A plant that moves palletised goods between floor stations, low conveyors and a packing line wants to replace its walking drivers. It needs a laser-guided straddle stacker: a driverless vehicle that finds its way by reflectors, drives both ways, and picks up and sets down pallets by itself. People share the aisles, so it must watch for them in both directions. A person must also be able to walk with it and drive it by hand, and to move it when its battery is flat.

It works indoors on level concrete. The pallets, reflectors and 48 V floor charging contacts are already there. Two pallets stand side by side, 20 mm apart, and are always lifted together with equal loads; a single pallet is taken in the middle. Each is entered from its short side. This is a middle-priced product: cost matters, but downtime matters as much.

| Item | Target or limit |
|---|---|
| Payload | 1,500 kg in all, centre 600 mm from the fork face |
| Pallets | two of 800 × 1,200 mm, or one; entry 100 mm high from the floor |
| Top of forks, raised | at least 1,200 mm |
| Travel speed, loaded | at least 1.1 m/s |
| Lifting speed, loaded | at least 0.1 m/s |
| Width, length, height in automatic running | 2.3, 3.5, 3.6 m at most |
| Turning radius | 2.3 m at most |
| Empty mass | 2,400 kg at most |
| Reflectors | 3.0 to 3.4 m above the floor |
| Running time | 8 h on 48 V |
| Stopping | no single fault may defeat a stop |
| Volume | 30 a year |

---

**1. Where the load stands**

Two 800 mm pallets with a 20 mm gap are 1,620 wide. I set the legs' inner faces 1,660 apart, which leaves 20 a side. Each leg is only 90 wide.

The load centre lies 304 mm behind the load wheels, so the payload tips with 1,500 × 9.81 × 0.304 = 4.5 kN m. Wheels right under the load centre would remove that. But the vehicle turns about the load axle, and the front rail would then sweep √(0.634² + 2.28²) = 2.37 m, over the limit. With the axle where it is, the sweep is 2.08 m. The batteries sit ahead of the axle as ballast. I estimate that the empty vehicle holds about three times the tipping moment; a tilt test must confirm it.

**2. One wheel that drives and steers**

A pair of differential drive wheels in the body would need swivelling wheels in the legs. A 230 mm wheel with 45 trail sweeps 2√(160² + 35²) = 328 mm, and the width limit leaves (2,300 − 1,660) / 2 = 320 per leg. So the load wheels are fixed, and one 300 mm wheel on the centreline steers ±90°. Two sprung castors steady the nose.

- **Traction need:** about 3,650 kg loaded. Rolling at 2% takes 0.72 kN and 0.3 m/s² takes 1.1 kN, together 1.8 kN.
- **Traction supply:** 9.5 N m × 38 × 0.94 = 340 N m, or 2.3 kN at the tyre. At 3,000 rpm that gives 1.24 m/s.
- **Steering need:** with about 8.7 kN on the wheel when the vehicle is empty, turning on the spot takes roughly 0.5 × 8,700 × 0.025 = 109 N m.
- **Steering supply:** 1.27 N m × 250 × 0.9 = 285 N m, through a 50:1 gearbox and a 20:100 gear pair.

A sealed four-point ball ring carries the wheel fork. Its recess and both gear-centre pilots are milled in one set-up, which fixes the meshes. The brake side comes off in the vehicle, so a tyre change leaves the steering alone.

**3. A long ram in the middle, without chains**

A short ram with chains at 2:1 would carry twice the load and add chains, anchors and pulleys to inspect. Its gain is less height with the forks raised, which a 3.6 m limit doesn't call for. I use a bought 75/65 ram with 1,300 stroke that pushes straight under the carriage's crown.

- **Force:** payload plus about 435 kg of carriage, rod and forks is 19.0 kN, or 43 bar on a 75 piston. Relief is at 60 bar, 26.5 kN.
- **Speed:** 35 l/min on 4,418 mm² gives 0.13 m/s.
- **Buckling:** with the rod's section taken over the whole 2.8 m, π² × 206,000 × 876,000 / 2,800² = 227 kN, over eight times the relief force.

The ram stands between two spherical seats and takes thrust only. Its foot rests on the floor plate and ribs, so the mast carries no lifting force.

The power pack has a second spring-closed valve, the holding valve, between the ram and both the lowering valve and the pump's check valve. Oil on its way up pushes it open. Without it, a stuck seat in either of those two would let the load sink through a stop. At every service the two coils are unplugged in turn, and a raised load must stay up when lowering is called for.

**4. A single-stage mast that takes only the overhang**

Load, forks and carriage twist the mast with about 13.4 kN m. Rollers 890 apart turn that into 7.5 kN each. Each post is a rolled channel 120 × 70, a 90 tube and a 5 mm side plate, welded together: I = 27 × 10⁶ mm⁴, so 6.7 × 10⁶ × 138 / (27 × 10⁶) = 34 MPa, a tenth of S355's yield.

Eight M12 bolts hold the mast to two cross tubes 720 apart. The upper four share 13.4 / 0.72 = 19 kN. Slotted shims set the mast plumb.

**5. Four forks for two kinds of load**

Forks at ±180 and ±640 enter two pallets; the inner pair alone takes one. That single pallet is the worst case: 7,358 N × 620 / (80 × 40² / 6) = 214 MPa in the shank. I buy forged 80 × 40 forks rated 1,000 kg at 600. They are 1,200 long and end flush with the pallet. Forks of 1,400 would stand 200 out beyond it: stations would have to leave that room, and the tips could hit a foot behind the pallet or lift the next one. Lowered, the forks stand 25 to 65 above the floor, inside the 100 mm entry.

**6. Seeing, stopping and being moved dead**

The navigation laser stands on a 520 pole, with its window at 3,154 to 3,259. The raised carriage reaches about 2,925, so it stays below.

A scanner looks ahead from the nose. Another looks back under the forks, up to 123 above the floor. With the fork tops at 305 and 40 of sag, a pallet's underside is at 165, clear of that view. Full speed is therefore allowed only from 305 up, and only to 480, to keep the load low; elsewhere the limit is 0.3 m/s. Once a pallet is on the forks, the safety controller locks out driving fork-first below 305, where the middle height switch is bare. Empty, the forks and carriage themselves hide the view with fork tops below 123 + 40 = 163, so the lock holds then too, and opens only to enter a pallet, at a station marked as a danger zone.

A stop acts by two paths: safe torque off in all three drives, and two relays in series that drop contactor, brake, lowering valve and holding valve. For towing, a key switch puts both brakes on an outside 24 V supply.

**7. Battery and cables**

Eight 6 V, 270 Ah blocks make 48 V. Two trays of four slide out 780 through side doors; one central pack would be 320 kg to move at once. Using 80% over 8 h allows 27 A, or 1.3 kW on average. A sprung 100 A collector under the body charges them from the floor contacts; its place and height must still be checked against the plant's.

The wheel's cables are clamped above the steering axis and again in the fork, and twist over the 637 between. A spring reel feeds the carriage. Mast cables climb inside the posts, and two ducts carry the runs across the front bulkhead.

**8. Making thirty a year**

Casting patterns and press tools don't pay at this volume.

- **Chassis, mast, carriage:** S355 and S235 plate and tube, laser or plasma cut, folded, welded in jigs, painted. The mast rollers' holes are drilled, and the tiller's pivot seats reamed, after welding.
- **Covers:** 2 mm DC01 and a 3 mm S235 skirt, folded and powder coated.
- **Hubs, pins, axle:** turned C45; the drive wheel hub's tyre and bearing seats are cut in one chucking.
- **Steering gear and pinion:** hobbed 42CrMo4.
- **Bought:** motors, gearboxes, brake, ball ring, bearings, tyres, mast rollers, ram, power pack, forks, battery slides, scanners, drives, tiller head.

**9. Order of assembly**

1. Weld and paint the frames.
2. Fit load wheels, castors and ducts.
3. Build the steered drive on its plate, then pin and bolt it under the bridge.
4. Shim and bolt on the mast, stand the ram, lower the carriage in from above, close the mast head.
5. Fit batteries, power pack, electrics, cables and hose.
6. Fit covers and tiller, and last the service panel, which lifts off by two handles.
7. Calibrate steering, laser and height; test stops and overload.

**10. Check against the brief**

| Target | Verdict |
|---|---|
| 1,500 kg at 600 mm | missed: mast, ram and forks hold by calculation, but the mast pads and their welds must first be enlarged, the carriage and legs have still to be calculated, and load tyres, stability and overload are unproven |
| Two pallets or one, 100 mm entry | forks and legs fit, with 20 mm a side; docking that closely is to be tested; low conveyors must fit between the legs, 1,660 apart, so the buyer has to give their width |
| Forks at 1,200 mm | met, 1,360 at switch-off |
| 1.1 m/s loaded | to be tested: the drive gives 1.24 within the travelling height band, but the load tyres aren't yet confirmed at that speed |
| 0.1 m/s lifting | met, 0.13 |
| 2.3 × 3.5 × 3.6 m | met: 2.09 × 2.95 × 3.26 with the tiller upright |
| Radius 2.3 m | met, 2.08 |
| 2,400 kg empty | met by the sum of the pieces, about 2,130; to be weighed |
| Reflector height | met, laser window at 3,154 to 3,259 |
| 8 h on 48 V | to be tested on the real route |
| Single fault in stopping | missed at the brake, which is single; the load has two valves in series, and the second holds it if the first sticks; the circuit's two paths to be tested |
| Watching for people both ways | to be tested; with fork tops below 305 the rear view can be hidden, hence 0.3 m/s, the fork-first lock and marked stations |
| Hand driving, moving it dead | provided; to be tested |
| 30 a year | met, no dedicated forming tools |
| Middle price, little downtime | not costed: bought parts and hours must be priced, and service intervals and repair times worked out |

Trade-offs, and what must change before release:

- My mass budget was 1,875 kg. The pieces add up to about 2,130.
- The welds of the mast pads see an estimated stress range of 150 MPa at rated load. That is high for fillet welds and needs a fatigue test. If they tear, mast and load fall, so pads and welds must first be enlarged until the range suits a lifetime of lifts.
- Each load wheel carries about 15 kN; the tyre supplier must confirm that at full speed.
- Only the drive wheel brakes, with one brake. If that fails, the drives still cut out, but rolling resistance of 2% takes about 4 m to stop the vehicle. Loaded, the wheel has about 5.8 kN on it, so grip limits the stop to roughly 0.8 m/s², or 1 m from full speed. Each load wheel must get its own spring-applied brake, the pair able to stop the loaded vehicle alone; that widens the legs outward, and the towing switch must free them too. Their torque, turning axles and the legs' new width have still to be worked out.

The model that follows has neither the load wheel brakes nor the stronger mast pads. I won't release it without them.

design.py (build123d, millimetres) builds the pieces and their assembly, and ends with product, the parts list, where each made piece names the folder of its shop programs. Its other words: bodies: what moves as one, the first standing still; joins: how the copies of a body hold; joints: a tree, each at 0 in the pose drawn; stops: copies that meet at the end of a range; loops: pins that close a linkage; couples: gears, screws, belts and cables; rolls: how it runs on the floor; cables: drawn only; order: each copy with the way it comes from, and how far; show: about six seconds of the product at work; along: threaded on before the wire is fixed; carries: the load of its use; yearly: how many are made in a year; spec: the ratings, loads, sizes and flows of such a product; drives: what moves each axis; tools: tool points with their payload; unit: two parts of one bought reducer or screw. Part 1 of 6:

FILE: design.py
"""Laser-guided straddle stacker AGV, 1,500 kg: x across the nose, y from the nose toward the forks, z up."""

import functools
import math

from build123d import *


def sin(degrees):
    return math.sin(math.radians(degrees))


def cos(degrees):
    return math.cos(math.radians(degrees))


def tan(degrees):
    return math.tan(math.radians(degrees))


def polar(r, degrees, about=(0, 0)):
    return about[0] + r * cos(degrees), about[1] + r * sin(degrees)


def ring_of(count, circle, first=0, about=(0, 0)):
    return [polar(circle / 2, first + 360 * k / count, about) for k in range(count)]


def four(dx, dy, about=(0, 0)):
    return [(about[0] + a * dx, about[1] + b * dy) for a in (1, -1) for b in (1, -1)]


SIDES = (1, -1)  # right, left
PITCH = {3: 0.5, 4: 0.7, 5: 0.8, 6: 1, 8: 1.25, 10: 1.5, 12: 1.75, 16: 2, 24: 3}
PASS = {3: 3.4, 4: 4.5, 5: 5.5, 6: 6.6, 8: 9, 10: 11, 12: 13.5, 16: 17.5}  # clearance holes, ISO 273
WIDE = {5: 7, 8: 10.5, 12: 18, 16: 20}  # clearance holes that take up a weldment's tolerance
EDGE_BREAK = 0.3  # cut and sawn edges that a hand can meet are broken by so much before coating
CLINCH = {4: (5.4, 7.9, 2), 5: (6.4, 8.7, 2), 6: (8.7, 11, 4), 8: (10.5, 12.7, 5.5)}  # self-clinching nuts: hole, body, height

# Body
CLEAR, HALF, TOP = 35, 920, 1150
NOSE, FACET = 630, 50  # half width of the flat nose, angle of its corner facets
CREASE, LEAN, BEVEL = 680, 27, 55
SKIN, SKIN_R = 2, 3
SKIRT_T, SKIRT_TOP = 3, 225
HOOD_LOW, HOOD_HALF, HOOD_END = 228, 908, 733
DECK_HEM, DECK_HEM_DOOR = 1025, 1070
BAND_LOW, BAND_TOP, BAND_PROUD, BAND_HALF, BAND_REACH = 205, 513, 25, 628, 425
RAIL_Z, RAIL_H, RAIL_D, RAIL_WALL, RAIL_HALF, WING_L, WING_SWEEP = 465, 50, 30, 3, 631, 333, 22
RIVET_NUT_D, RIVET_NUT_HEAD = 9, 1.5
RAIL_Y = -BAND_PROUD - RIVET_NUT_HEAD - RAIL_D / 2
RAIL_FIXES = [(x, RAIL_Z) for x in (-540, -180, 180, 540)]
RAIL_BUTTON_X = -100
EYE_BRACKET_H, EYE_BRACKET_D, EYE_BRACKET_FROM, EYE_BRACKET_TO = 72, 57, WING_L - 70, WING_L + 16  # along the wing
FLANK_BEAM_X, RAIL_EYE_BACK, RAIL_EYE_H, RAIL_EYE_FIXES, RAIL_EYE_AIM = HALF + 18, 36, 64, [(0, 0), (0, 24)], 5
HANDLE_X, HANDLE_SPAN, HANDLE_UP = 475, 180, 425  # HANDLE_UP: along the slope from the crease
WINDOW = [(-80, 322), (80, 322), (80, 378), (0, 443), (-80, 378)]  # behind the pendant, along the slope
LANYARD = [(-520, 414, 36), (-505, 380, 8), (-460, 312, 6), (-345, 282, 6), (-220, 275, 30)]  # a cord from the left handle to the pendant
HANDLE_PLATE_T, HANDLE_FOOT, SLOPE_BORDER, SLOPE_RIB, SLOPE_GAP = 6, 10, 45, 20, 1  # behind the slope
SLOPE_FIXES = [(s * 80, 122) for s in SIDES]
SCANNER_LOW, SCANNER_H, SCANNER_W, SCANNER_D = 537, 150, 56, 55
SCANNER_FIXES, SCANNER_LEAD = [(0, 565), (0, 645)], (0, 605)
NOSE_BEAM_D, NOSE_BEAM_HALF, RAIL_PIN_D, BUTTON_WAY = 40, 600, 16, 22  # behind the rail
KEY_SWITCH = (75, 627)
PEEP = [(465, 177), (510, 177), (465, 122)]  # openings in the skirt
PEEP_X = 480
SKIRT_FIX = (378, 76)
GUARD_W, GUARD_H, EYE_BEHIND = 36, 48, 22
GUARD_LOW, GUARD_HIGH = (594, 68), (638, 274)
STOP_ALONG = 372  # stop button, along the corner facet
HATCH_X, HATCH_Y, HATCH_W, HATCH_L, HATCH_H = -245, 1040, 620, 280, 38
DOME_AT = (-215, -45)  # from the middle of the hatch
DOOR_Y0, DOOR_Y1, DOOR_Z0, DOOR_Z1, DOOR_RETURN, DOOR_GAP = 800, 1200, 100, 1065, 18, 3
HINGE_ZS, HINGE_OUT, HINGE_FIX = (260, 905), 10, (28, 24)
HINGE_Y = DOOR_Y0 - DOOR_GAP / 2
LOCK = (1160, 997)
RUBBER_T, BUFFER_ZS, BUFFER_SQUEEZE = 10, (300, 880), 1.5  # door buffers
REFLECTOR_Y, REFLECTOR_Z, REFLECTOR_H = 1215, 486, 260
REFLECTOR_FIXES = [(REFLECTOR_Y + 28, REFLECTOR_Z + dz) for dz in (-100, 100)]

# Tiller: the arm (pendant) with its keypad and head, its fork, and the column that it swivels in
COLUMN_Y, COLUMN_FACE, COLUMN_HALF, COLUMN_LOW, COLUMN_TOP, COLUMN_CAP_T = -125, 33, 62, 705, 809, 6
SWIVEL_Y, SWIVEL_D, SWIVEL_L, HUB_D, HUB_TOP, HUB_BORE = COLUMN_Y + COLUMN_HALF, 104, 58, 68, 840, 28
SWIVEL_FIXES, FOOT_FIXES = ring_of(4, 90, 45), four(7, 23)
EAR_X, EAR_T, TILLER_FOLD, TILLER_SWING = 15, 10, 90, 90
EAR_Z = HUB_TOP + EAR_T
PENDANT_Y, PENDANT_Z, PENDANT_TILT, PENDANT_W, PENDANT_D, PENDANT_L, PENDANT_T = -100, 864, 28, 120, 88, 475, 3
PENDANT_PIVOT, PENDANT_STOP, PENDANT_SPRING = (45, 76), (75, 45), (40, 330)  # depth and height of the arm's three cross pins
ARM_PIN_D, BUSH_SEAT, NOTCH_HALF, NOTCH_TOP, PENDANT_PLAY = 16, 20, 37, 110, 0.2
PIVOT_PLAY = 0.4  # from each bush's collar to the folded case, which is painted and scatters in width
SPRING_ARM, SPRING_ANGLE, SPRING_PIN_D = 28, 200, 8  # the gas spring's foot, from the pivot
PENDANT_BACK_FIX, TILLER_HEAD_FIX = (70, 140), (70, 448)
GRIP_AT, GRIP_D, GRIP_IN, GRIP_OUT, TILLER_TOP = (50, 535), 26, 100, 225, 755
THROTTLE_AT, THROTTLE_X, TILLER_DISPLAY = (55, 630), 88, (-40, 40, 665, 700)
KEYPAD_Z, KEYPAD_W, KEYPAD_H, KEYPAD_T = 331, 88, 228, 8
KEYPAD_FIXES = four(30, 98, (0, KEYPAD_Z))
KEYPAD_LEAD, PLATE_Z = 385, 163
PLATE_FIXES = four(42, 38, (0, PLATE_Z))
TILLER_POST_T, TILLER_POST_HALF, TILLER_RIB_X = 5, 58, 50
TILLER_POST_TOP, TILLER_WAY = 175, (0, 66)  # along the slope

# Chassis
SIDE_T, FLOOR_T, BULK_T, BULK_R = 8, 8, 5, 6
FLOOR_Z, INNER = CLEAR + FLOOR_T, HALF - SIDE_T
BULK_FRONT, BULK_REAR, BODY_END, FLOOR_END = 735, 1205, 1210, 1510
LEG_IN, LEG_TOP, LEG_END = 830, 280, 2150  # two pallets of 800 fit between the legs
GUSSET = [(1268, 1028), (1590, LEG_TOP)]
LOAD_Y, LOAD_D, LOAD_W, LOAD_RIM, PIN_D = 1920, 230, 70, 170, 40
LOAD_X = (HALF + LEG_IN) / 2
WHEEL_GUARD_T, WHEEL_GUARD_Z, WHEEL_GUARD_FRONT, WHEEL_GUARD_BACK, WHEEL_GUARD_SLANT = 3, LOAD_D + 15, 1500, LOAD_Y + LOAD_D / 2 + 25, 65
CAP_D, CAP_T = 150, 12
CAP_FIXES = ring_of(3, 110, 90)
TIP_Z, TIP_H, TIP_REACH, TIP_T = 72, 56, 1045, 8
TIP_FIXES = (LOAD_X - 17, LOAD_X + 17)
SHELF_Z, SPINE_X, SPINE_WAY = 520, 110, (810, 465)
SHELF_TOP = SHELF_Z + BULK_T
CROSS_ZS, CROSS_H, CROSS_D, PAD_T, PAD_SHIM, PAD_X, PAD_PITCH = (240, 960), 120, 50, 12, 3, 420, 22
PAD_IN, PAD_OUT = 45, 125  # from the mast bolts to the pad's ends
PAD_RELIEF = 16  # in the cross tubes, for the tips of the mast bolts
BRIDGE_Z, BRIDGE_T, BRIDGE_FRONT, WEB_X, WEB_T = 457, 15, 190, 400, 10
BRIDGE_TOP = BRIDGE_Z + BRIDGE_T
CASTOR_X, CASTOR_Y, CASTOR_Z, CASTOR_T, CASTOR_D, CASTOR_TRAIL, CASTOR_FIX = 660, 540, 240, 10, 160, 45, (52.5, 40)
TAB_L, TAB_W, TAB_T, TAB_HOLE = 70, 40, 8, 35
TAB_ALONG, HOOD_FIX_ZS = 290, (402, 883)
SKIRT_FIX_Z = CASTOR_Z - TAB_HOLE
DECK_FIXES = [(x, y) for x in (-700, 200, 700) for y in (BULK_FRONT + 32, BODY_END - 32)]
DECK_NOSE_FIXES = [(x, 272) for x in (-600, 0, 600)]

# Steered drive
STEER_Y, WHEEL_D, WHEEL_W, WHEEL_RIM = 375, 300, 100, 250
MODULE, GEAR_TEETH, PINION_TEETH, BACKLASH = 3, 100, 20, 0.15
STEER_RATIO, WHEEL_RATIO = 50, 38
MESH = MODULE * (GEAR_TEETH + PINION_TEETH) / 2
GEAR_Z, GEAR_T, GEAR_SEAT = 380, 28, 25
SLEW_OD, SLEW_MID, SLEW_ID, SLEW_H = 234, 179, 124, 30  # four-point ball ring
SLEW_OUTER, SLEW_INNER = ring_of(8, 212, 22.5), ring_of(8, 145, 22.5)
PINION_AT, ENCODER_AT = polar(MESH, 90, (0, STEER_Y)), polar(MESH, 144, (0, STEER_Y))
GEARBOX_FIXES, ENCODER_FIXES, SERVO_FIXES = four(40, 40), ring_of(3, 58, 90), ring_of(4, 70, 45)
GEARBOX_H, SERVO_L, SERVO_CAP_D, SERVO_CAP_H, GEARBOX_PILOT, ENCODER_PILOT = 112, 150, 52, 25, 50, 36
SLIP = 0.03  # off a spigot that centres in a bored seat
STEER_STOP, STOP_R, STOP_D, STOP_PIN = 95, 131, 12, 16  # the head of a screw in the gear meets a pin in the drive plate
STOP_PINS = [polar(STOP_R, s * (STEER_STOP + 2 * math.degrees(math.asin((1.5 * STOP_D + STOP_PIN) / (4 * STOP_R)))) - 90) for s in SIDES]
DRIVE_T, DRIVE_HALF, DRIVE_FRONT, DRIVE_BACK, DRIVE_BORE, RING_RECESS = 20, 240, -155, 265, 100, 3  # the drive plate, from the steering axis
DRIVE_Z = BRIDGE_Z - DRIVE_T
DRIVE_FIXES, DRIVE_PINS = [(s * 215, y) for s in SIDES for y in (-130, -10, 120, 240)], [(s * 215, 55) for s in SIDES]
CHEEK_X, CHEEK_T, CHEEK_R, CHEEK_FIX, CHEEK_DOWELS, CHEEK_WAY = 60, 25, 84, 101, (-56, 56), 190
CHEEK_EAR, CHEEK_EAR_H = CHEEK_FIX + 12, 25
DOWEL_D, DOWEL_L, DOWEL_DEPTH = 8, 24, 14  # a round dowel locates the motor cheek, and a diamond pin only clocks it
DIAMOND_SEAT, DIAMOND_GRIP, DIAMOND_HEAD_L, DIAMOND_LAND, DIAMOND_FLANK = 6, 0.02, DOWEL_DEPTH - 0.5, 2, 30  # its shank is p6 in H7
CABLE_BORES = {(8, 0): 19, (-12, 0): 7, (0, 16): 6}  # motor, encoder and brake cable in their clamping bushes
CABLE_GUARD_HALF, CABLE_GUARD_GAP, CABLE_GUARD_FIXES = 62, 8, [(0, s * 76) for s in SIDES]
CHEEK_WAY_D, CARRIER_PILOT, STUB_SEAT, DRUM_D = 50, 45, 50, 170
CHEEK_OUT, CHEEK_MID = CHEEK_X + CHEEK_T, CHEEK_X + CHEEK_T / 2
MOTOR_FRAME, MOTOR_PILOT, MOTOR_L = 130, 110, 205
MOTOR_FIXES, CARRIER_FIXES, DRUM_FIXES = ring_of(4, 145, 45), ring_of(6, 80), ring_of(6, 190)
STUB_FIXES, BRAKE_FIXES, CAN_FIXES = ring_of(4, 134, 45), ring_of(3, 92), ring_of(3, 80, 60)
STUB_FLANGE, BRAKE_L, RELEASE_HOLES, RELEASE_WAY = 12, 55, ring_of(2, 60, 90), 11
BRAKE_X = CHEEK_OUT + STUB_FLANGE
BEARING = (40, 80, 18)  # 6208: bore, outside, width
BEARING_SEAT = BEARING[1] - 0.03  # bored to N7
TYRE_BAND, TYRE_GRIP = 5, 0.09  # each tyre is sold on a steel band, which is pressed on its hub; the bands are ordered with bores under size (N8, P8) and drawn at the nominal size

# Lift, from the height at which the carriage is drawn
LOWER, RAISE, TOP_MARGIN = 165, 1135, 5  # lifting is switched off just short of the ram's end
TRAVEL, TRAVEL_BAND = 120, (75, 250)  # the travelling height, and the band in which full speed is allowed: a sagging pallet clears the rear scanner's view

# Mast
POST_X, POST_Y, POST_W, POST_WALL, POST_TOP = 559, 1290, 90, 5, 2490
CHANNEL_H, CHANNEL_W, CHANNEL_WALL = 120, 70, 15
TRACK_Y = POST_Y + POST_W + CHANNEL_H / 2
POST_MID = (POST_X - POST_W / 2, POST_Y + POST_W / 2)
COVER_T, COVER_Y0, COVER_Y1 = 5, 1262, 1492
TIE_T = 15
POST_HOLES, POST_LEAD_Z = (1550, 1990), 700
SWITCH_Y, MIDDLE_SWITCH_Z, TOP_SWITCH_Z = 1355, 1570, 2220
FLAG_LOW, FLAG_TOP = MIDDLE_SWITCH_Z - RAISE + TOP_MARGIN, MIDDLE_SWITCH_Z - TRAVEL_BAND[0]  # the flag on the carriage
SWITCH_ZS = (FLAG_LOW + TRAVEL_BAND[1], MIDDLE_SWITCH_Z, TOP_SWITCH_Z)
SWITCH_LEADS = [(POST_MID[1] - 18, z - 45) for z in SWITCH_ZS]
HEAD_T, HEAD_FRONT, HEAD_BACK, HEAD_END, HEAD_LOW, BEAM_LOW, BEAM_KNEE = 10, 1248, 1328, 1512, 2260, 2365, 2440
HEAD_FIXES = [(y, z) for y in (POST_MID[1], TRACK_Y) for z in (2300, 2450)]
WEB_THREAD, WEB_CORE = 7.5, 10  # the head screws' holes end inside the channel's web, whose other face is the side rollers' track
BEAM_FIX_ZS = (2382, 2415)
MAST_TOP = POST_TOP + HEAD_T
BEACON_X, BEACON_Y, BEACON_FIX, BEACON_LEAD = 480, 1294, 37, 22
POLE_X, POLE_Y, POLE_D, POLE_L, FLANGE_T = -125, 1288, 76, 520, 12
POLE_FIXES = four(65, 22)
LASER_Z = MAST_TOP + POLE_L + 2 * FLANGE_T
LASER_WAY, LASER_LEAD = (-245, 1305), (1320, 2410)  # x and y in the top plate, y and z in the left post

# Ram, carriage and forks
RAM_Y, BARREL_D, BARREL_BORE, ROD_D, ROD_TOP, RAM_TOP = 1385, 95, 75, 65, 1755, 1585
SEAT_T, FOOT_GAP, FOOT_T, BASE_H, PORT_UP, PORT_FACE, PISTON_H = 15, 8, 15, 64, 40, 3.5, 60
BALL_BORE, BALL_SEAT_D, BALL_SEAT_H, BALL_D, BALL_CENTRE = 20, 55, 20, 60, 12.5  # spherical plain thrust bearing GX 20, ISO 12240-3, at each end of the ram
CUP_D, CUP_DEPTH, CUP_WAY = BALL_SEAT_D + 0.1, 3, BALL_BORE + 4  # its recess in seat and crown
BALL_ROOM, ROD_RIM = BALL_SEAT_D + 3, ROD_TOP - 2  # it lies sunk in the ram's ends, so the rod stays in its wiper when fully lowered
CROWN_CUSHION, FOOT_CUSHION, CUSHION_SQUEEZE = (BALL_BORE + 1, 34, 6), (13, 24, 8), 1  # rubber washers: bore, outside, thickness
SEAT_TOP = FLOOR_Z + SEAT_T
RAM_Z, PORT_Y = SEAT_TOP + FOOT_GAP, RAM_Y - BARREL_D / 2 + PORT_FACE
FOOT_SHOULDER, ROD_SHOULDER = SEAT_TOP - CUP_DEPTH + BALL_SEAT_H, ROD_TOP + CUP_DEPTH - BALL_SEAT_H
BASE_FIXES = ring_of(2, 124)
PISTON_Z = RAM_Z + BASE_H + LOWER
GLAND_Z = PISTON_Z + PISTON_H + RAISE
VENT_Z = GLAND_Z - 10
STAY_Z, STAY_PLAY, STAY_FIXES = 1005, 6, [(s * 58, 945) for s in SIDES]
BACK_Y, BACK_T, BACK_LOW, BACK_TOP, BACK_HALF, BACK_SHOULDER, BACK_CROWN = 1520, 8, 225, 1785, 575, 1335, 300
RIB_Y, RIB_X, RIB_KNEE, RIB_CROWN, RIB_LOW = 1340, 328, 1290, 152, 620
CROWN_T, SLING_HOLE = 20, (485, 1330)
CROWN_JIG_HOLES = [(s * 105, RAM_Y + 45) for s in SIDES]  # hold the crown on the mill and in the welding jig
ROD_END = ROD_TOP + CROWN_T + CROWN_CUSHION[2] - CUSHION_SQUEEZE
JOWL_X, JOWL_T, ROLLER_ZS, ROLLER_D, ROLLER_SEAT = 460, 15, (330, 1220), 88.9, 45
ROLLER_PLATE_W, ROLLER_PLATE_H, ROLLER_PLATE_T, ROLLER_FIXES, ROLLER_W, ROLLER_X = 100, 136, 15, four(30, 50), 34, 520
SHIM_T = 2  # shims behind the rollers set their side play
ROLLER_MID = ROLLER_X - JOWL_X - SHIM_T
BRACE_T, BOX_Y, BOX_TOP, BOX_LOW, BOX_SLANT = 5, RIB_Y + 6, RIB_KNEE - 6, 1096, 25  # a box between each rib and its cheek
CARRIAGE_TIE_D, CARRIAGE_TIE_H, CARRIAGE_TIE_WALL, CHEEK_GUSSET_Z = 80, 40, 4, ROLLER_ZS[0] + 30
FLAG_T, FLAG_HALF, FLAG_FIXES = 5, 12, [(TRACK_Y, z) for z in (520, 800, 1080)]
FORK_Z, FORK_W, FORK_T, FORK_L, FORK_XS = 190, 80, 40, 1200, (-640, -180, 180, 640)  # two pallets side by side, or one on the inner forks
FORK_PITCH, FORK_TIP_T, FORK_TIP_W, HOOK_PLAY = 115, 16, 40, 0.5
BAR_LIP, BAR_H, BAR_HALF, BAR_TUBE = 16, 100, 715, 40  # ISO 2328 class 2A
BAR_LOW = FORK_Z + 76
BAR_TOP = BAR_LOW + 407
BAR_Y = BACK_Y + BACK_T + BAR_TUBE
LOAD_CENTRE_Y = BAR_Y + BAR_LIP + FORK_T + 600
HOOK_T, BAR_STOP, FORK_SOCKET_Z = 27, BAR_HALF - 15, (BAR_LOW + BAR_TOP) / 2
WIRE_AT, WIRE_FIXES, WIRE_EYE_Z = (-250, 1440), [(s * 45, -30) for s in SIDES], 1120  # draw-wire encoder
REEL_AT, REEL_D, REEL_FIXES, REEL_EYE_Z = (230, 1480), 170, [(s * 42, -85) for s in SIDES], 562  # the cable to the carriage leaves its reel here
REAR_SCANNER_AT, REAR_SCANNER_FIXES = (355, 1455), [(s * 58, 0) for s in SIDES]  # looks out under the raised forks
PALLET_EYES, EYE_TAB_HALF, EYE_TAB_LOW = [(s * 55, FORK_Z + 28) for s in SIDES], 90, FORK_Z + 10  # they face the pallet's blocks from under the fork hooks

# Battery, power pack and electrics
TRAY_X, TRAY_Y, TRAY_Z, TRAY_T, TRAY_FIX = 508, 1000, 108, 3, (377, 135)
CELL_W, CELL_L, CELL_H, POLE_OFF = 175, 295, 345, 110
FOAM_T, FOAM_W, FOAM_GAP = 10, 50, 7  # squeezed foam holds the blocks, and takes up their tolerance
TRAY_END, TRAY_HALF, TRAY_WALL, STRAP_Z = 2 * CELL_W + FOAM_GAP, CELL_L / 2 + FOAM_GAP, 130, CELL_H + FOAM_GAP
STRAP_FIX, TRAY_HANDLE_FIXES = TRAY_END + 20, [(s * 60, 150) for s in SIDES]
SLIDE_Z, SLIDE_L, SLIDE_H, SLIDE_T, SLIDE_STAGE, SLIDE_LEDGE = 138, 770, 76, 19, 390, 6  # telescopic rails, in two stages
SLIDE_LUG, SLIDE_LUG_ZS = 5, ((10, 22), (-22, -10))  # their end stops
SLIDE_Y, SLIDE_FIXES, BEARER_T = TRAY_HALF + TRAY_T + 0.5 + SLIDE_T, [(x, 0) for x in (-340, -170, 170, 340)], 6
PACK_AT, PACK_FIXES, TANK_L = (-520, 1000), four(60, 115), 360
COLLECTOR_Y, COLLECTOR_FIXES = 960, four(80, 70)
PANEL_X, PANEL_T, PANEL_Y0, PANEL_TOP = 690, 3, 815, 1085
PANEL_FIXES, PANEL_STAY = [(PANEL_X - 35, y) for y in (860, 1000, 1130)], (PANEL_X - 35, 1055)
BOARD_AT, BOARD_W, BOARD_H, BOARD_T, STANDOFF = (1085, 810), 160, 100, 1.6, 12
BOARD_FIXES = four(BOARD_W / 2 - 5, BOARD_H / 2 - 5)
BOARD_PLUGS = {name: (-60 + 24 * k, -40) for k, name in enumerate(("supply", "stop", "contactor", "brake", "valve", "horn"))} | {"computer": (-50, 40), "charger": (25, 40), "fan": (55, 40)}
FAN_AT, FAN_FIXES, FAN_D, FAN_T, FAN_GUARD_T = (-620, 905), four(52.5, 52.5), 114, 25, 5
# Units on the front bulkhead, the control plate and the shelf: place, width, height, depth, sockets
NOSE_UNITS = {
    "Traction drive": ((-230, 850), 260, 220, 80, 8),
    "Pump drive": ((220, 850), 290, 220, 80, 9),
    "Steering drive": ((-455, 790), 170, 150, 80, 6),
    "Steering fuse": ((-600, 780), 70, 80, 50, 2),
    "Main contactor": ((435, 780), 130, 100, 70, 4),
    "Fuse box": ((625, 780), 220, 120, 50, 6),
    "Horn": ((-700, 780), 80, 80, 50, 1),
    "Nose hub": ((0, 1085), 450, 40, 50, 15),
}
PANEL_UNITS = {
    "Vehicle computer": ((910, 1010), 180, 100, 60, 6),
    "Safety controller": ((910, 830), 180, 100, 90, 12),
    "Radio modem": ((1100, 1010), 100, 70, 50, 2),
    "Converter": ((905, 640), 150, 80, 50, 2),
    "Brake release": ((1090, 660), 150, 80, 50, 5),
}
SHELF_UNITS = {"Charge contactor": ((465, 970), 250, 110, 50, 7), "Rear hub": ((155, 1000), 360, 50, 50, 12)}
CARRIAGE_HUB = ((REEL_AT[0] - 90, 640), 220, 50, 50, 7)  # on the carriage plate
TRAY_PLUG = ((830, 400), 130, 80, 50, 4)  # behind the front bulkhead, at each door
UNIT_SIZES = NOSE_UNITS | PANEL_UNITS | SHELF_UNITS | {"Tray plug": TRAY_PLUG, "Carriage hub": CARRIAGE_HUB}
SOCKET_PITCH, SOCKET_L, SOCKET_UP, UNIT_FOOT = 30, 14, 40, 3
# Cable and hose ways: place and diameter
SWITCH_WAY, LEAD_WAY, PLATE_WAY, SMALL_WAY, MAIN_WAY, LARGE_WAY = 12, 14, 25, 30, 60, 110
FRONT_WAYS = [((510, 570), MAIN_WAY), ((800, 600), MAIN_WAY), ((-330, 590), MAIN_WAY), ((800, 1010), MAIN_WAY)]
REAR_WAYS = [((0, RAM_Z + PORT_UP), MAIN_WAY), *[((s * x, z), d) for x, z, d in ((POST_MID[0], POST_LEAD_Z, MAIN_WAY), (LOAD_X, 600, SMALL_WAY), (-WIRE_AT[0], 620, SMALL_WAY)) for s in SIDES]]
SHELF_WAYS = [((0, 1090), MAIN_WAY), ((420, SPINE_WAY[0]), LARGE_WAY)]
LOW_WAY, TIP_WAY_Z, REAR_STOP = (840, 630), TIP_Z + 50, (-680, 1080)
# Two ducts cross the front bulkhead, an arm over the steering axis clamps the drive's cables, and clips hold the other runs
DUCT_ZS, DUCT_HALF, DUCT_W, DUCT_LIP, DUCT_BACK = (480, 985), 730, 90, 20, 45
DUCT_FIXES = [(x, DUCT_BACK - 10) for x in range(-700, 701, 350)]
CABLE_ARM_T, CABLE_ARM_HALF = 6, 45
CABLE_ARM_Z = DUCT_ZS[1] - SKIN - CABLE_ARM_T
CABLE_ARM_FIXES = four(28, 15, (0, CABLE_ARM_Z - 50))
CLIP_BORE, CLIP_UP, CLIP_OFF = 18, 11, 19
WALL_CLIPS, CASTOR_CLIP, BRIDGE_CLIP, ARM_CLIP, RIB_CLIP, CARRIAGE_CLIP = [(846, 820), (846, 500)], (760, 420), (300, 400), (-CLIP_OFF, 520), (105, 746), (480, FORK_SOCKET_Z + CLIP_OFF)


# Features


def side(x):
    return Plane.YZ.offset(x)


def front(y):
    return Plane.XZ.offset(-y)


def level(z):
    return Plane.XY.offset(z)


def outline(*corners):
    """A flat face through corners (u, v) or (u, v, radius), its normal along +z."""
    edges, points = [], [Vector(*c[:2]) for c in corners]
    ends = []
    for k, (corner, p) in enumerate(zip(corners, points)):
        if len(corner) < 3:
            ends.append((p, p))
            continue
        a, b = (points[k - 1] - p).normalized(), (points[(k + 1) % len(points)] - p).normalized()
        half = a.get_angle(b) / 2
        ends.append((p + a * (corner[2] / tan(half)), p + b * (corner[2] / tan(half))))
        edges.append(Edge.make_three_point_arc(ends[-1][0], p + (a + b).normalized() * (corner[2] / sin(half) - corner[2]), ends[-1][1]))
    edges += [Edge.make_line(a[1], b[0]) for a, b in zip(ends, ends[1:] + ends[:1]) if (a[1] - b[0]).length > 1e-6]
    face = Face(Wire(edges))
    return face if face.normal_at().Z > 0 else -face


def oblong(u0, u1, v0, v1, r=0):
    return outline(*[(u, v, r) if r else (u, v) for u, v in ((u0, v0), (u1, v0), (u1, v1), (u0, v1))])


def paired(*corners):
    """An outline from its right half."""
    return outline(*corners, *[(-c[0], *c[1:]) for c in reversed(corners)])


def strip(points, t, r):
    """The section of a folded strip: one face runs through points, and the metal lies to their left."""
    points = [Vector(*p) for p in points]
    ways = [(b - a).normalized() for a, b in zip(points, points[1:])]
    lefts = [Vector(-w.Y, w.X) for w in ways]
    near, far = [points[0]], [points[0] + lefts[0] * t]
    for k, p in enumerate(points[1:-1]):
        turns_left = ways[k].cross(ways[k + 1]).Z > 0
        q = p + (lefts[k] + lefts[k + 1]) * (t / (1 + lefts[k].dot(lefts[k + 1])))
        near.append((p.X, p.Y, r + t * turns_left))
        far.append((q.X, q.Y, r + t * (not turns_left)))
    corners = [*near, points[-1], points[-1] + lefts[-1] * t, *reversed(far)]
    return outline(*[c if isinstance(c, tuple) else (c.X, c.Y) for c in corners])


def setback(angle, t=SKIN, r=SKIN_R):
    """From the outside corner of a bend back to where its radius begins."""
    return (r + t) * tan(angle / 2)


def plate(face, t, plane=Plane.XY, mode=Mode.ADD):
    extrude(plane * face, t, dir=plane.z_dir, mode=mode)


def window(face, t, plane=Plane.XY):
    plate(face, t, plane, Mode.SUBTRACT)


def fold(plane, a, b, angle, t=SKIN, r=SKIN_R):
    """Bends the sheet on plane along a-b, up for a positive angle. The flange lies left of a-b on the plane that this returns."""
    start, end = plane.from_local_coords(a), plane.from_local_coords(b)
    up = plane.z_dir
    axis = Axis(start + up * (t + r if angle > 0 else -r), (end - start) * (1 if angle > 0 else -1))
    revolve(Face(Wire.make_polygon([start, end, end + up * t, start + up * t])), axis, abs(angle))
    turned_by = lambda v: v.rotate(Axis((0, 0, 0), axis.direction), abs(angle))
    return Plane(axis.position + turned_by(plane.origin - axis.position), turned_by(plane.x_dir), turned_by(up))


def block(x0, x1, y0, y1, z0, z1, mode=Mode.ADD):
    with Locations(((x0 + x1) / 2, (y0 + y1) / 2, (z0 + z1) / 2)):
        Box(x1 - x0, y1 - y0, z1 - z0, mode=mode)


def peg(d, z0, z1, spots=((0, 0),), plane=Plane.XY, mode=Mode.ADD):
    with Locations(*[plane.location * Pos(u, v, (z0 + z1) / 2) for u, v in spots]):
        Cylinder(d / 2, z1 - z0, mode=mode)


def holes(d, z0, z1, spots=((0, 0),), plane=Plane.XY):
    peg(d, z0, z1, spots, plane, Mode.SUBTRACT)


def turned(*profile, plane=Plane.XY, mode=Mode.ADD):
    """Revolves a profile of (diameter, z) or (diameter, z, radius) about the plane's normal."""
    revolve(plane * (Plane.XZ * outline(*[(c[0] / 2, *c[1:]) for c in profile])), Axis(plane.origin, plane.z_dir), mode=mode)


def blind(d, depth, spots, plane, tapped=True, floor=None):
    """Blind holes down from the plane: a thread with its core hole and the drill's point, or a plain hole."""
    core = round(d - PITCH[d] + 0.01, 1) if tapped else d
    floor = floor or depth + (3 * PITCH[d] if tapped else 0)
    steps = [(d, -depth), (core, -depth)] if tapped else []
    for u, v in spots:
        mouth = Plane(plane.from_local_coords((u, v)), plane.x_dir, plane.z_dir)
        turned((0, 0), (d, 0), *steps, (core, -floor), (0, -floor - core / 2 / tan(59)), plane=mouth, mode=Mode.SUBTRACT)


def tube_section(w, h, wall):
    return oblong(-w / 2, w / 2, -h / 2, h / 2, 2 * wall) - oblong(wall - w / 2, w / 2 - wall, wall - h / 2, h / 2 - wall, wall)


def gear_section(teeth):
    """Involute teeth at 20 degrees, the first on +x."""
    pitch = MODULE * teeth / 2
    base, tip, root = pitch * cos(20), pitch + MODULE, pitch - 1.25 * MODULE
    involute = lambda r: math.degrees(math.sqrt((r / base) ** 2 - 1) - math.acos(base / r))
    half = lambda r: math.degrees((math.pi * MODULE / 2 - BACKLASH) / (2 * pitch)) + involute(pitch) - involute(max(r, base))
    foot, edges = max(base, root), []
    for k in range(teeth):
        a, step = 360 * k / teeth, 360 / teeth
        for s in SIDES:
            edges.append(Edge.make_three_point_arc(*[polar(r, a + s * half(r)) for r in (foot, (foot + pitch + tip) / 3, tip)]))
            if foot > root:
                edges.append(Edge.make_line(polar(root, a + s * half(root)), polar(foot, a + s * half(foot))))
        edges.append(Edge.make_three_point_arc(*[polar(tip, a + s * half(tip)) for s in (-1, 0, 1)]))
        edges.append(Edge.make_three_point_arc(polar(root, a + half(root)), polar(root, a + step / 2), polar(root, a + step - half(root))))
    return Face(Wire(edges))


def facet(along, inside=0):
    """A point in plan on the right corner facet: so far along it from the nose, so far inside it."""
    return NOSE + along * cos(FACET) - inside * sin(FACET), along * sin(FACET) + inside * cos(FACET)


def facet_x(y, inside):
    return NOSE + y / tan(FACET) - inside / sin(FACET)


def slope_y(z):
    return SKIN + (z - CREASE) * tan(LEAN)


def behind_slope(z, depth=SKIN):
    """The y of a face that lies so deep behind the outside of the slope."""
    return slope_y(z) + depth / cos(LEAN)


def pendant_point(depth, height):
    return PENDANT_Y + depth * cos(PENDANT_TILT) + height * sin(PENDANT_TILT), PENDANT_Z - depth * sin(PENDANT_TILT) + height * cos(PENDANT_TILT)


def shifted(spots, by):
    return [(u + by[0], v + by[1]) for u, v in spots]


def mirrored(*spots):
    return [(s * u, v) for u, v in spots for s in SIDES]


def unit_fixes(spot, w, h, *_):
    """Big units take four screws through their foot, small ones two."""
    dx, dy = w / 2 - 10, h / 2 + 8
    return four(dx, dy, spot) if w * h > 20000 else [(spot[0] - dx, spot[1] + dy), (spot[0] + dx, spot[1] + dy)]


CORNER_ALONG = (HALF - NOSE) / cos(FACET)
SLOPE = Plane((0, SKIN, CREASE), (1, 0, 0), (0, -cos(LEAN), sin(LEAN)))  # the outside of the hood's slope
SLOPE_BACK, BACK_CREASE = SLOPE.offset(-SKIN), CREASE - SKIN / sin(LEAN)  # its inside, and where that meets the inside of the wall
PENDANT = Pos(0, PENDANT_Y, PENDANT_Z) * Rot(-PENDANT_TILT, 0, 0)
STOP_FACE = Plane((*facet(STOP_ALONG, BEVEL / 2), TOP - BEVEL / 2), (cos(FACET), sin(FACET), 0), (sin(FACET), -cos(FACET), 1))


def facet_plane(s, inside=0):
    """The right or left facet: u runs along it to the right, v is the height."""
    x, y = facet(0, inside)
    return Plane((s * x, y, 0), (cos(FACET), s * sin(FACET), 0), (s * sin(FACET), -cos(FACET), 0))


# Chassis: one weldment


def make_floor_plate():
    with BuildPart() as p:
        plate(paired((INNER, BULK_FRONT), (INNER, BODY_END), (LEG_IN, BODY_END), (LEG_IN, FLOOR_END)), FLOOR_T)
        window(oblong(-62, 62, COLLECTOR_Y - 92, COLLECTOR_Y + 92, 8), FLOOR_T)
        for s in SIDES:
            window(oblong(s * TRAY_X - 290, s * TRAY_X + 290, TRAY_Y - 110, TRAY_Y + 110, 30), FLOOR_T)
            window(oblong(s * 700 - 90, s * 700 + 90, BODY_END + 50, FLOOR_END - 50, 40), FLOOR_T)
        holes(8, 0, FLOOR_T, [(u, v + COLLECTOR_Y) for u, v in COLLECTOR_FIXES])
        holes(14, 0, FLOOR_T, shifted(BASE_FIXES, (0, RAM_Y)))  # for the tips of the ram's screws
        holes(5, 0, FLOOR_T, shifted(WIRE_FIXES, WIRE_AT) + shifted(REEL_FIXES, REEL_AT) + shifted(REAR_SCANNER_FIXES, REAR_SCANNER_AT))
    return p.part


def bulkhead(way):
    """The wall of a bulkhead, its outside at y = 0, with the top flange that carries the deck turned toward way."""
    plane = front(BULK_T if way > 0 else 0)
    top, half = TOP - SKIN - BULK_T - BULK_R, HALF - BEVEL - 5
    plate(paired((INNER, FLOOR_Z), (INNER, top - (INNER - half)), (half, top)), BULK_T, plane)
    flange = fold(plane, (-half, top), (half, top), -90 * way, BULK_T, BULK_R)
    plate(oblong(-half, half, top, top + 40), BULK_T, flange)
    holes(5, -BULK_T, 0, {(x, 32 * way) for x, _ in DECK_FIXES}, level(TOP - SKIN))
    return plane


def make_front_bulkhead():
    with BuildPart() as p:
        plane = bulkhead(1)
        for spot, d in FRONT_WAYS:
            holes(d, 0, BULK_T, [spot], plane)
        for s in SIDES:
            window(oblong(s * 590 - 150, s * 590 + 150, 290, 470, 40), BULK_T, plane)  # airs the battery
            holes(5, 0, BULK_T, [(s * x, z) for x, z in unit_fixes(*TRAY_PLUG)], plane)
        window(oblong(-330, 330, 130, 370, 40), BULK_T, plane)
        for v in range(-48, 49, 12):  # the fan's grille
            half = round(math.sqrt((FAN_D / 2) ** 2 - v ** 2))
            window(oblong(FAN_AT[0] - half, FAN_AT[0] + half, FAN_AT[1] + v - 3, FAN_AT[1] + v + 3, 3), BULK_T, plane)
        holes(4, 0, BULK_T, [(u + FAN_AT[0], v + FAN_AT[1]) for u, v in FAN_FIXES], plane)
        holes(5, 0, BULK_T, [spot for unit in NOSE_UNITS.values() for spot in unit_fixes(*unit)], plane)
        holes(5, 0, BULK_T, [spot for z in DUCT_ZS for spot in shifted(DUCT_FIXES, (0, z))] + mirrored(*WALL_CLIPS) + CABLE_ARM_FIXES, plane)
    return p.part


def make_rear_bulkhead():
    with BuildPart() as p:
        plane = bulkhead(-1)
        for spot, d in REAR_WAYS:
            holes(d, 0, BULK_T, [spot], plane)
        holes(22.5, 0, BULK_T, [REAR_STOP], plane)
        holes(5, 0, BULK_T, [PANEL_STAY], plane)
        for s in SIDES:  # the door locks' cams turn into these slots
            window(oblong(s * (HALF - 32) - 6.3, s * (HALF - 32) + 6.3, LOCK[1] - 48, LOCK[1] + 13), BULK_T, plane)
    return p.part


def make_shelf():
    with BuildPart() as p:
        plate(oblong(25 - HALF, HALF - 25, BULK_FRONT + BULK_T, BULK_REAR), BULK_T)
        for spot, d in SHELF_WAYS:
            holes(d, 0, BULK_T, [spot])
        holes(CLINCH[8][0], 0, BULK_T, [(u + PACK_AT[0], v + PACK_AT[1]) for u, v in PACK_FIXES])
        holes(5, 0, BULK_T, PANEL_FIXES + [spot for unit in SHELF_UNITS.values() for spot in unit_fixes(*unit)])
    return p.part


def make_spine():
    with BuildPart() as p:
        plate(oblong(BULK_FRONT + BULK_T, BULK_REAR, FLOOR_Z, SHELF_Z), BULK_T, side(0))
        holes(MAIN_WAY, 0, BULK_T, [SPINE_WAY], side(0))
        holes(220, 0, BULK_T, [(COLLECTOR_Y, 270)], side(0))
    return p.part


def make_tray_bearer():  # carries a telescopic rail
    with BuildPart() as p:
        plate(oblong(SPINE_X + BULK_T - TRAY_X, SLIDE_L / 2, FLOOR_Z - SLIDE_Z, SLIDE_H / 2), BEARER_T, front(BEARER_T / 2))
        for x in (-250, 0, 250):
            window(oblong(x - 95, x + 95, FLOOR_Z - SLIDE_Z + 20, -30, 15), BEARER_T, front(BEARER_T / 2))
        holes(6, 0, BEARER_T, SLIDE_FIXES, front(BEARER_T / 2))
    return p.part


def leg_line():
    """The leg's upper edge, from its tip up the gusset."""
    return [(LEG_END, CLEAR), (LEG_END, LEG_TOP, BULK_T + BULK_R), (*GUSSET[1], BULK_R), (*GUSSET[0], BULK_T + BULK_R)]


def make_side_plate():
    y0, y1, sill = DOOR_Y0 - DOOR_GAP, DOOR_Y1 + DOOR_GAP, DOOR_Z0 - DOOR_GAP
    post = DECK_HEM_DOOR - 2
    with BuildPart() as p:
        plate(outline((BULK_FRONT, CLEAR), *leg_line(), (y1, GUSSET[0][1]), (y1, sill, 4), (y0, sill, 4), (y0, post), (BULK_FRONT, post)), SIDE_T, side(0))
        holes(PIN_D + 0.3, 0, SIDE_T, [(LOAD_Y, LOAD_D / 2)], side(0))
        holes(8, 0, SIDE_T, [(LOAD_Y + u, LOAD_D / 2 + v) for u, v in CAP_FIXES], side(0))
        holes(6, 0, SIDE_T, [(HINGE_Y - HINGE_FIX[0], z + s * HINGE_FIX[1]) for z in HINGE_ZS for s in SIDES], side(0))
        holes(5, 0, SIDE_T, REFLECTOR_FIXES, side(0))
    return p.part


def make_leg_plate():
    with BuildPart() as p:
        plate(outline((BODY_END, CLEAR), *leg_line(), (BODY_END, GUSSET[0][1])), SIDE_T, side(0))
        window(outline((1290, 340, 25), (1470, 340, 25), (1290, 760, 25)), SIDE_T, side(0))
        holes(PIN_D + 0.3, 0, SIDE_T, [(LOAD_Y, LOAD_D / 2)], side(0))
    return p.part


def make_leg_top():
    half = (HALF - LEG_IN) / 2 - SIDE_T
    with BuildPart() as p:
        plate(strip([c[:2] for c in leg_line()] + [(BODY_END, GUSSET[0][1])], BULK_T, BULK_R), 2 * half, side(-half))
        holes(CLINCH[8][0], 0, BULK_T, [(x - LOAD_X, TIP_Z) for x in TIP_FIXES], front(LEG_END))
        holes(SMALL_WAY, 0, BULK_T, [(0, TIP_WAY_Z)], front(LEG_END))
    return p.part


def wheel_guard_line(off=0):
    """The guard's underside, or a line so far over it."""
    back, top, slant = WHEEL_GUARD_BACK + off, WHEEL_GUARD_Z + off, WHEEL_GUARD_SLANT + off * (1 - tan(22.5))
    return [(WHEEL_GUARD_FRONT, top), (back - slant, top), (back, top - slant), (back, TIP_WAY_Z - 30)]


def make_wheel_guard():  # shuts the load wheel off from the leg's lead, which lies on it and is tied down through its slots
    half, t = (HALF - LEG_IN) / 2 - SIDE_T, WHEEL_GUARD_T
    with BuildPart() as p:
        plate(strip(wheel_guard_line(), t, t), 2 * half, side(-half))
        for u in (-8, 8):
            for y in (WHEEL_GUARD_FRONT + 80, LOAD_Y - LOAD_D / 2 - 20):
                window(oblong(u - 2, u + 2, y - 5, y + 5, 1), t, level(WHEEL_GUARD_Z))
            window(oblong(u - 2, u + 2, TIP_WAY_Z + 25, TIP_WAY_Z + 35, 1), t, front(WHEEL_GUARD_BACK + t))
    return p.part


def make_cross_tube():
    with BuildPart() as p:
        plate(tube_section(CROSS_D, CROSS_H, 5), 2 * LEG_IN, side(-LEG_IN))
        holes(PAD_RELIEF, 0, 5, four(PAD_X, PAD_PITCH), front(CROSS_D / 2))
    return p.part


def make_mast_pad():  # reaches out past the post's middle and over the tube's whole height, and is welded all round, so the mast pulls on the tube's top and bottom walls
    with BuildPart() as p:
        plate(oblong(-PAD_IN, PAD_OUT, -CROSS_H / 2, CROSS_H / 2, 5), PAD_T, front(0))
        holes(12, 0, PAD_T, [(0, s * PAD_PITCH) for s in SIDES], front(0))
    return p.part


def make_mast_shim():  # drops over the bolts, and is changed for a thinner or thicker one to set the mast plumb
    slot = PASS[12] / 2
    with BuildPart() as p:
        plate(oblong(-45, 45, -45, 45, 5) - oblong(-slot, slot, -60, PAD_PITCH + slot, slot - 0.75), PAD_SHIM, front(0))
    return p.part


def make_ram_rib():
    with BuildPart() as p:
        plate(outline((BODY_END, FLOOR_Z), (FLOOR_END - 10, FLOOR_Z), (FLOOR_END - 10, 70), (1300, 170), (BODY_END, 170)), SIDE_T, side(0))
    return p.part


def ram_seat_outline():
    return oblong(-SPINE_X, SPINE_X, -85, 85, 5)


def make_ram_seat():
    with BuildPart() as p:
        plate(ram_seat_outline(), SEAT_T)
        holes(CUP_WAY, 0, SEAT_T)
        holes(CUP_D, SEAT_T - CUP_DEPTH, SEAT_T)
        holes(10, 0, SEAT_T, BASE_FIXES)
    return p.part


def make_bridge_web():
    y0, beam, seat = SKIRT_T + WEB_T, SKIN + NOSE_BEAM_D, RAIL_Z - RAIL_H / 2
    with BuildPart() as p:
        plate(outline((y0, 50), (BULK_FRONT, 50), (BULK_FRONT, BRIDGE_Z), (beam, BRIDGE_Z), (beam, seat), (y0, seat)), WEB_T, side(0))
        window(oblong(120, 640, 100, 195, 30), WEB_T, side(0))
        window(oblong(80, 640, 295, 395, 30), WEB_T, side(0))
    return p.part


def make_drive_bridge():
    half = WEB_X + 2 * WEB_T
    with BuildPart() as p:
        plate(paired((half, BRIDGE_FRONT, 10), (half, BULK_FRONT)), BRIDGE_T)
        window(oblong(50 - DRIVE_HALF, DRIVE_HALF - 50, STEER_Y + DRIVE_FRONT + 45, STEER_Y + DRIVE_BACK - 20, 30), BRIDGE_T)
        holes(PASS[10], 0, BRIDGE_T, shifted(DRIVE_FIXES, (0, STEER_Y)))
        holes(STOP_PIN + 0.5, 0, BRIDGE_T, shifted(DRIVE_PINS, (0, STEER_Y)))
        holes(5, 0, BRIDGE_T, mirrored(BRIDGE_CLIP))
    return p.part

def make_nose_beam():  # backs the rail, and carries the tiller post
    half = NOSE_BEAM_D / 2
    with BuildPart() as p:
        plate(tube_section(NOSE_BEAM_D, RAIL_H, RAIL_WALL), 2 * NOSE_BEAM_HALF, side(-NOSE_BEAM_HALF))
        holes(RAIL_PIN_D, -half, half, [(x, 0) for x, _ in RAIL_FIXES], front(0))
        holes(BUTTON_WAY, -half, half, [(RAIL_BUTTON_X, 0)], front(0))
    return p.part


def make_rail_pin():  # the hood slides onto its cone, and the rail is screwed through it
    d, length = RAIL_PIN_D - 0.1, NOSE_BEAM_D + BAND_PROUD
    with BuildPart() as p:
        turned((PASS[6], 0), (d - 1, 0), (d, 0.5), (d, length - 6), (d - 4, length), (PASS[6], length))
    return p.part


def make_tiller_post():  # carries the scanner and the tiller's column
    t, half = TILLER_POST_T, TILLER_POST_HALF
    knee = BACK_CREASE - setback(LEAN, t, BULK_R)
    up = lambda v: knee + v + SKIN / tan(LEAN) - setback(LEAN, t, BULK_R)
    wide = SLOPE_FIXES[0][0] + 15
    with BuildPart() as p:
        plane = front(SKIN + t)
        plate(oblong(-half, half, RAIL_Z + RAIL_H / 2, knee), t, plane)
        slope = fold(plane, (-half, knee), (half, knee), -LEAN, t, BULK_R)
        plate(paired((half, knee), (half, up(10)), (wide, up(22), 5), (wide, up(TILLER_POST_TOP), 10)), t, slope)
        holes(PASS[5], 0, t, SCANNER_FIXES, plane)
        holes(18, 0, t, [SCANNER_LEAD], plane)
        holes(MAIN_WAY, -t, 0, [TILLER_WAY], SLOPE_BACK)
        holes(5, -t, 0, SLOPE_FIXES, SLOPE_BACK)
    return p.part


def make_tiller_rib():
    back, beam, depth, top = SKIN + TILLER_POST_T, RAIL_Z + RAIL_H / 2, SKIN + TILLER_POST_T, COLUMN_TOP
    knee, foot = CREASE + (back - behind_slope(CREASE, depth)) / tan(LEAN), BRIDGE_FRONT + 60
    with BuildPart() as p:
        plate(outline((back, beam), (BRIDGE_FRONT - 20, beam), (BRIDGE_FRONT, BRIDGE_TOP), (foot, BRIDGE_TOP), (foot, beam + 20), (behind_slope(top, depth) + 25, top),
                      (behind_slope(top, depth), top), (back, knee, BULK_R + 1)), TILLER_POST_T, side(0))
        window(outline((45, beam + 35, 12), (foot - 55, beam + 35, 12), (90, top - 90, 12), (45, knee - 10, 12)), TILLER_POST_T, side(0))
        holes(5, 0, TILLER_POST_T, [RIB_CLIP], side(0))
    return p.part


def make_cable_arm():
    t = CABLE_ARM_T
    with BuildPart() as p:
        plate(strip([(STEER_Y - CABLE_ARM_HALF, CABLE_ARM_Z), (BULK_FRONT - t, CABLE_ARM_Z), (BULK_FRONT - t, CABLE_ARM_Z - 80)], t, 8), 2 * CABLE_ARM_HALF, side(-CABLE_ARM_HALF))
        holes(CHEEK_WAY_D, 0, t, [(0, STEER_Y)], level(CABLE_ARM_Z))
        holes(5, 0, t, [ARM_CLIP], level(CABLE_ARM_Z))
        holes(PASS[5], 0, t, CABLE_ARM_FIXES, front(BULK_FRONT))
    return p.part


def make_nose_plate():
    half = WEB_X + 2 * WEB_T
    with BuildPart() as p:
        plate(oblong(-half, half, 45, 220, 5), WEB_T, front(0))
        holes(8, 0, WEB_T, [(s * SKIRT_FIX[0], SKIRT_FIX[1]) for s in SIDES], front(0))
    return p.part


PEEP_FIXES = [(PEEP_X + s * 22, 35) for s in SIDES]


def make_castor_plate():
    x0, x1, y0, inside = WEB_X + WEB_T, HOOD_HALF - 20, 15, SKIRT_T + 3
    with BuildPart() as p:
        plate(outline((x0, y0), (facet_x(y0, inside), y0), facet((x1 - NOSE + inside * sin(FACET)) / cos(FACET), inside), (x1, BULK_FRONT), (x0, BULK_FRONT)), CASTOR_T)
        holes(10, 0, CASTOR_T, four(*CASTOR_FIX, (CASTOR_X, CASTOR_Y)))
        holes(PASS[5], 0, CASTOR_T, PEEP_FIXES)
        holes(180, 0, CASTOR_T, [(600, 270)])
        holes(PLATE_WAY, 0, CASTOR_T, [LOW_WAY])
        holes(5, 0, CASTOR_T, [CASTOR_CLIP])
    return p.part


def make_cover_tab():
    with BuildPart() as p:
        plate(outline((-TAB_W / 2, TAB_HOLE), (-TAB_W / 2, TAB_HOLE - TAB_L, 5), (TAB_W / 2, TAB_HOLE - TAB_L, 5), (TAB_W / 2, TAB_HOLE)), TAB_T, level(-TAB_T))
        holes(8, -TAB_T, 0)
    return p.part


# Load wheels, castors and the brackets on the legs


def make_load_hub():
    w, rim, seat, depth = LOAD_W / 2, LOAD_RIM + TYRE_GRIP, BEARING_SEAT, BEARING[2]
    with BuildPart() as p:
        half = [(rim, w - 1), (rim - 2, w), (seat + 1, w), (seat, w - 0.5), (seat, w - depth), (seat - 8, w - depth)]
        turned(*half, *[(d, -z) for d, z in reversed(half)])
    return p.part


def tyre(d, rim, w):
    bore = rim + 2 * TYRE_BAND + 0.05
    with BuildPart() as p:
        turned((bore, -w / 2), (d - 16, -w / 2), (d, 4 - w / 2, 6), (d, w / 2 - 4, 6), (d - 16, w / 2), (bore, w / 2))
    return p.part


def make_load_tyre():
    return tyre(LOAD_D, LOAD_RIM, LOAD_W)


def sleeve(bore, d, length, lead=0.5):
    with BuildPart() as p:
        turned((bore + 2 * lead, 0), (d - 2 * lead, 0), (d, lead), (d, length - lead), (d - 2 * lead, length), (bore + 2 * lead, length), (bore, length - lead), (bore, lead))
    return p.part


def make_load_band():
    return sleeve(LOAD_RIM, LOAD_RIM + 2 * TYRE_BAND, LOAD_W)


def make_bearing_inner():
    return sleeve(BEARING[0], 56, BEARING[2])


def make_bearing_outer():
    return sleeve(56.1, BEARING[1], BEARING[2])


def make_wheel_shim():
    with BuildPart() as p:
        peg(50, 0, 1.5)
        holes(PIN_D, 0, 1.5)
    return p.part


def make_bearing_spacer():
    return sleeve(PIN_D + 0.2, 50, LOAD_W - 2 * BEARING[2])


def make_load_pin():
    d, length = PIN_D - 0.02, HALF - LEG_IN
    with BuildPart() as p:
        turned((0, -length), (d - 4, -length), (d, 2 - length), (d, -1), (d - 2, 0), (0, 0))
        blind(10, 18, [(0, 0)], Plane.XY)
    return p.part


def make_axle_cap():
    with BuildPart() as p:
        peg(CAP_D, 0, CAP_T)
        holes(13, 0, CAP_T)
        holes(PASS[8], 0, CAP_T, CAP_FIXES)
    return p.part


def make_castor_top():
    with BuildPart() as p:
        plate(oblong(-67.5, 67.5, -55, 55, 12), 6, level(CASTOR_Z - 6))
        turned((0, CASTOR_Z), (90, CASTOR_Z), (90, CASTOR_Z - 18), (30, CASTOR_Z - 18), (30, CASTOR_Z - 28), (40, CASTOR_Z - 28), (40, CASTOR_Z - 33), (0, CASTOR_Z - 33))
        holes(PASS[10], CASTOR_Z - 6, CASTOR_Z, four(*CASTOR_FIX))
    return p.part


def make_castor_fork():
    r, top = CASTOR_D / 2, CASTOR_Z - 18.1
    with BuildPart() as p:
        peg(90, top - 9.8, top)
        for x in (-36, 28):
            plate(outline((-25, top - 5), (25, top - 5), (CASTOR_TRAIL + 25, r + 40), (CASTOR_TRAIL + 25, r - 20, 15), (CASTOR_TRAIL - 25, r - 20, 15), (-25, r + 70)), 8, side(x))
        peg(20, -40, 40, [(CASTOR_TRAIL, r)], side(0))
        peg(32, -30, 30, [(10, top - 38)], side(0))  # spring cartridge
        holes(30.1, top - 10, top)
    return p.part


def make_castor_wheel():
    with BuildPart() as p:
        turned((20.1, -27.8), (50, -27.8), (50, -15), (120, -15), (120, -25), (CASTOR_D, -25, 8), (CASTOR_D, 25, 8), (120, 25), (120, 15), (50, 15), (50, 27.8), (20.1, 27.8))
    return p.part


EYE_FIXES = [(0, -11), (0, 11)]
TIP_EYE = TIP_REACH - 20


def make_tip_bracket():
    with BuildPart() as p:
        plate(oblong(TIP_FIXES[0] - 20, TIP_REACH, -TIP_H / 2, TIP_H / 2, 3), TIP_T, front(TIP_T))
        holes(PASS[8], 0, TIP_T, [(x, 0) for x in TIP_FIXES], front(TIP_T))
        holes(PASS[4], 0, TIP_T, [(TIP_EYE, v) for _, v in EYE_FIXES], front(TIP_T))
    return p.part


def make_photocell():
    with BuildPart() as p:
        plate(oblong(-15, 15, -19, 19, 3), 26)
        peg(14, 26, 27)
        holes(4, 0, 9, EYE_FIXES)
    return p.part


def make_reflector_bracket():
    with BuildPart() as p:
        plate(strip([(0, 45), (0, 0), (42, 0)], 3, 3), REFLECTOR_H, level(-REFLECTOR_H / 2))
        holes(PASS[5], 0, 3, [(y - REFLECTOR_Y, z - REFLECTOR_Z) for y, z in REFLECTOR_FIXES], side(0))
    return p.part


def make_reflector():
    with BuildPart() as p:
        plate(oblong(7, 41, 3 - REFLECTOR_H / 2, REFLECTOR_H / 2 - 3, 4), 5, front(0))
    return p.part




DRIVE_PILOTS = dict(zip((GEARBOX_PILOT, ENCODER_PILOT), shifted([PINION_AT, ENCODER_AT], (0, -STEER_Y))))


def drive_outline():
    return oblong(-DRIVE_HALF, DRIVE_HALF, DRIVE_FRONT, DRIVE_BACK, 20)


def make_drive_plate():  # the ring's recess and the pilots of gearbox and encoder are cut in one set-up, and so fix both meshes
    with BuildPart() as p:
        plate(drive_outline(), DRIVE_T)
        holes(DRIVE_BORE, 0, DRIVE_T)
        holes(SLEW_MID + SLIP, 0, RING_RECESS)
        holes(PASS[10], 0, DRIVE_T, SLEW_INNER)
        for d, spot in DRIVE_PILOTS.items():
            holes(d, 0, DRIVE_T, [spot])
        holes(8, 0, DRIVE_T, shifted(GEARBOX_FIXES, DRIVE_PILOTS[GEARBOX_PILOT]))
        holes(4, 0, DRIVE_T, shifted(ENCODER_FIXES, DRIVE_PILOTS[ENCODER_PILOT]))
        holes(STOP_PIN, 0, DRIVE_T, STOP_PINS + DRIVE_PINS)
        holes(10, 0, DRIVE_T, DRIVE_FIXES)
    return p.part


def make_steering_gear():
    with BuildPart() as p:
        plate(gear_section(GEAR_TEETH), GEAR_T)
        turned((0, 0), (102, 0), (100, 1), (100, GEAR_SEAT - 1), (102, GEAR_SEAT), (SLEW_OD, GEAR_SEAT), (SLEW_OD, GEAR_T - 0.5), (SLEW_OD + 1, GEAR_T), (0, GEAR_T), mode=Mode.SUBTRACT)
        holes(10, 0, GEAR_T, SLEW_OUTER + four(CHEEK_MID, CHEEK_FIX))
        for d, y in zip((DOWEL_D, DIAMOND_SEAT), CHEEK_DOWELS):
            holes(d, 0, GEAR_T, [(-CHEEK_MID, y)])
        holes(5, 0, GEAR_T, CABLE_GUARD_FIXES)
        holes(STOP_D, 0, GEAR_T, [(0, -STOP_R)])
    return p.part


def make_cable_guard():  # keeps the cables off the tyre
    low, half = WHEEL_D + CABLE_GUARD_GAP - GEAR_Z, CABLE_GUARD_HALF
    with BuildPart() as p:
        plate(strip([(-half - 26, -SKIN), (-half, -SKIN), (-half, low), (half, low), (half, -SKIN), (half + 26, -SKIN)], SKIN, SKIN_R), 2 * CHEEK_X - 10, side(5 - CHEEK_X))
        holes(PASS[5], -SKIN, 0, CABLE_GUARD_FIXES)
    return p.part


def make_slew_outer():
    with BuildPart() as p:
        turned((SLEW_MID + 0.1, 0), (SLEW_OD - 1, 0), (SLEW_OD - SLIP, 0.5), (SLEW_OD - SLIP, SLEW_H), (SLEW_MID + 0.1, SLEW_H), (SLEW_MID + 0.1, 23.6), (SLEW_MID + 12.3, 17.5), (SLEW_MID + 0.1, 11.4))
        holes(PASS[10], 0, SLEW_H, SLEW_OUTER)
        holes(18, SLEW_H - 11, SLEW_H, SLEW_OUTER)
    return p.part
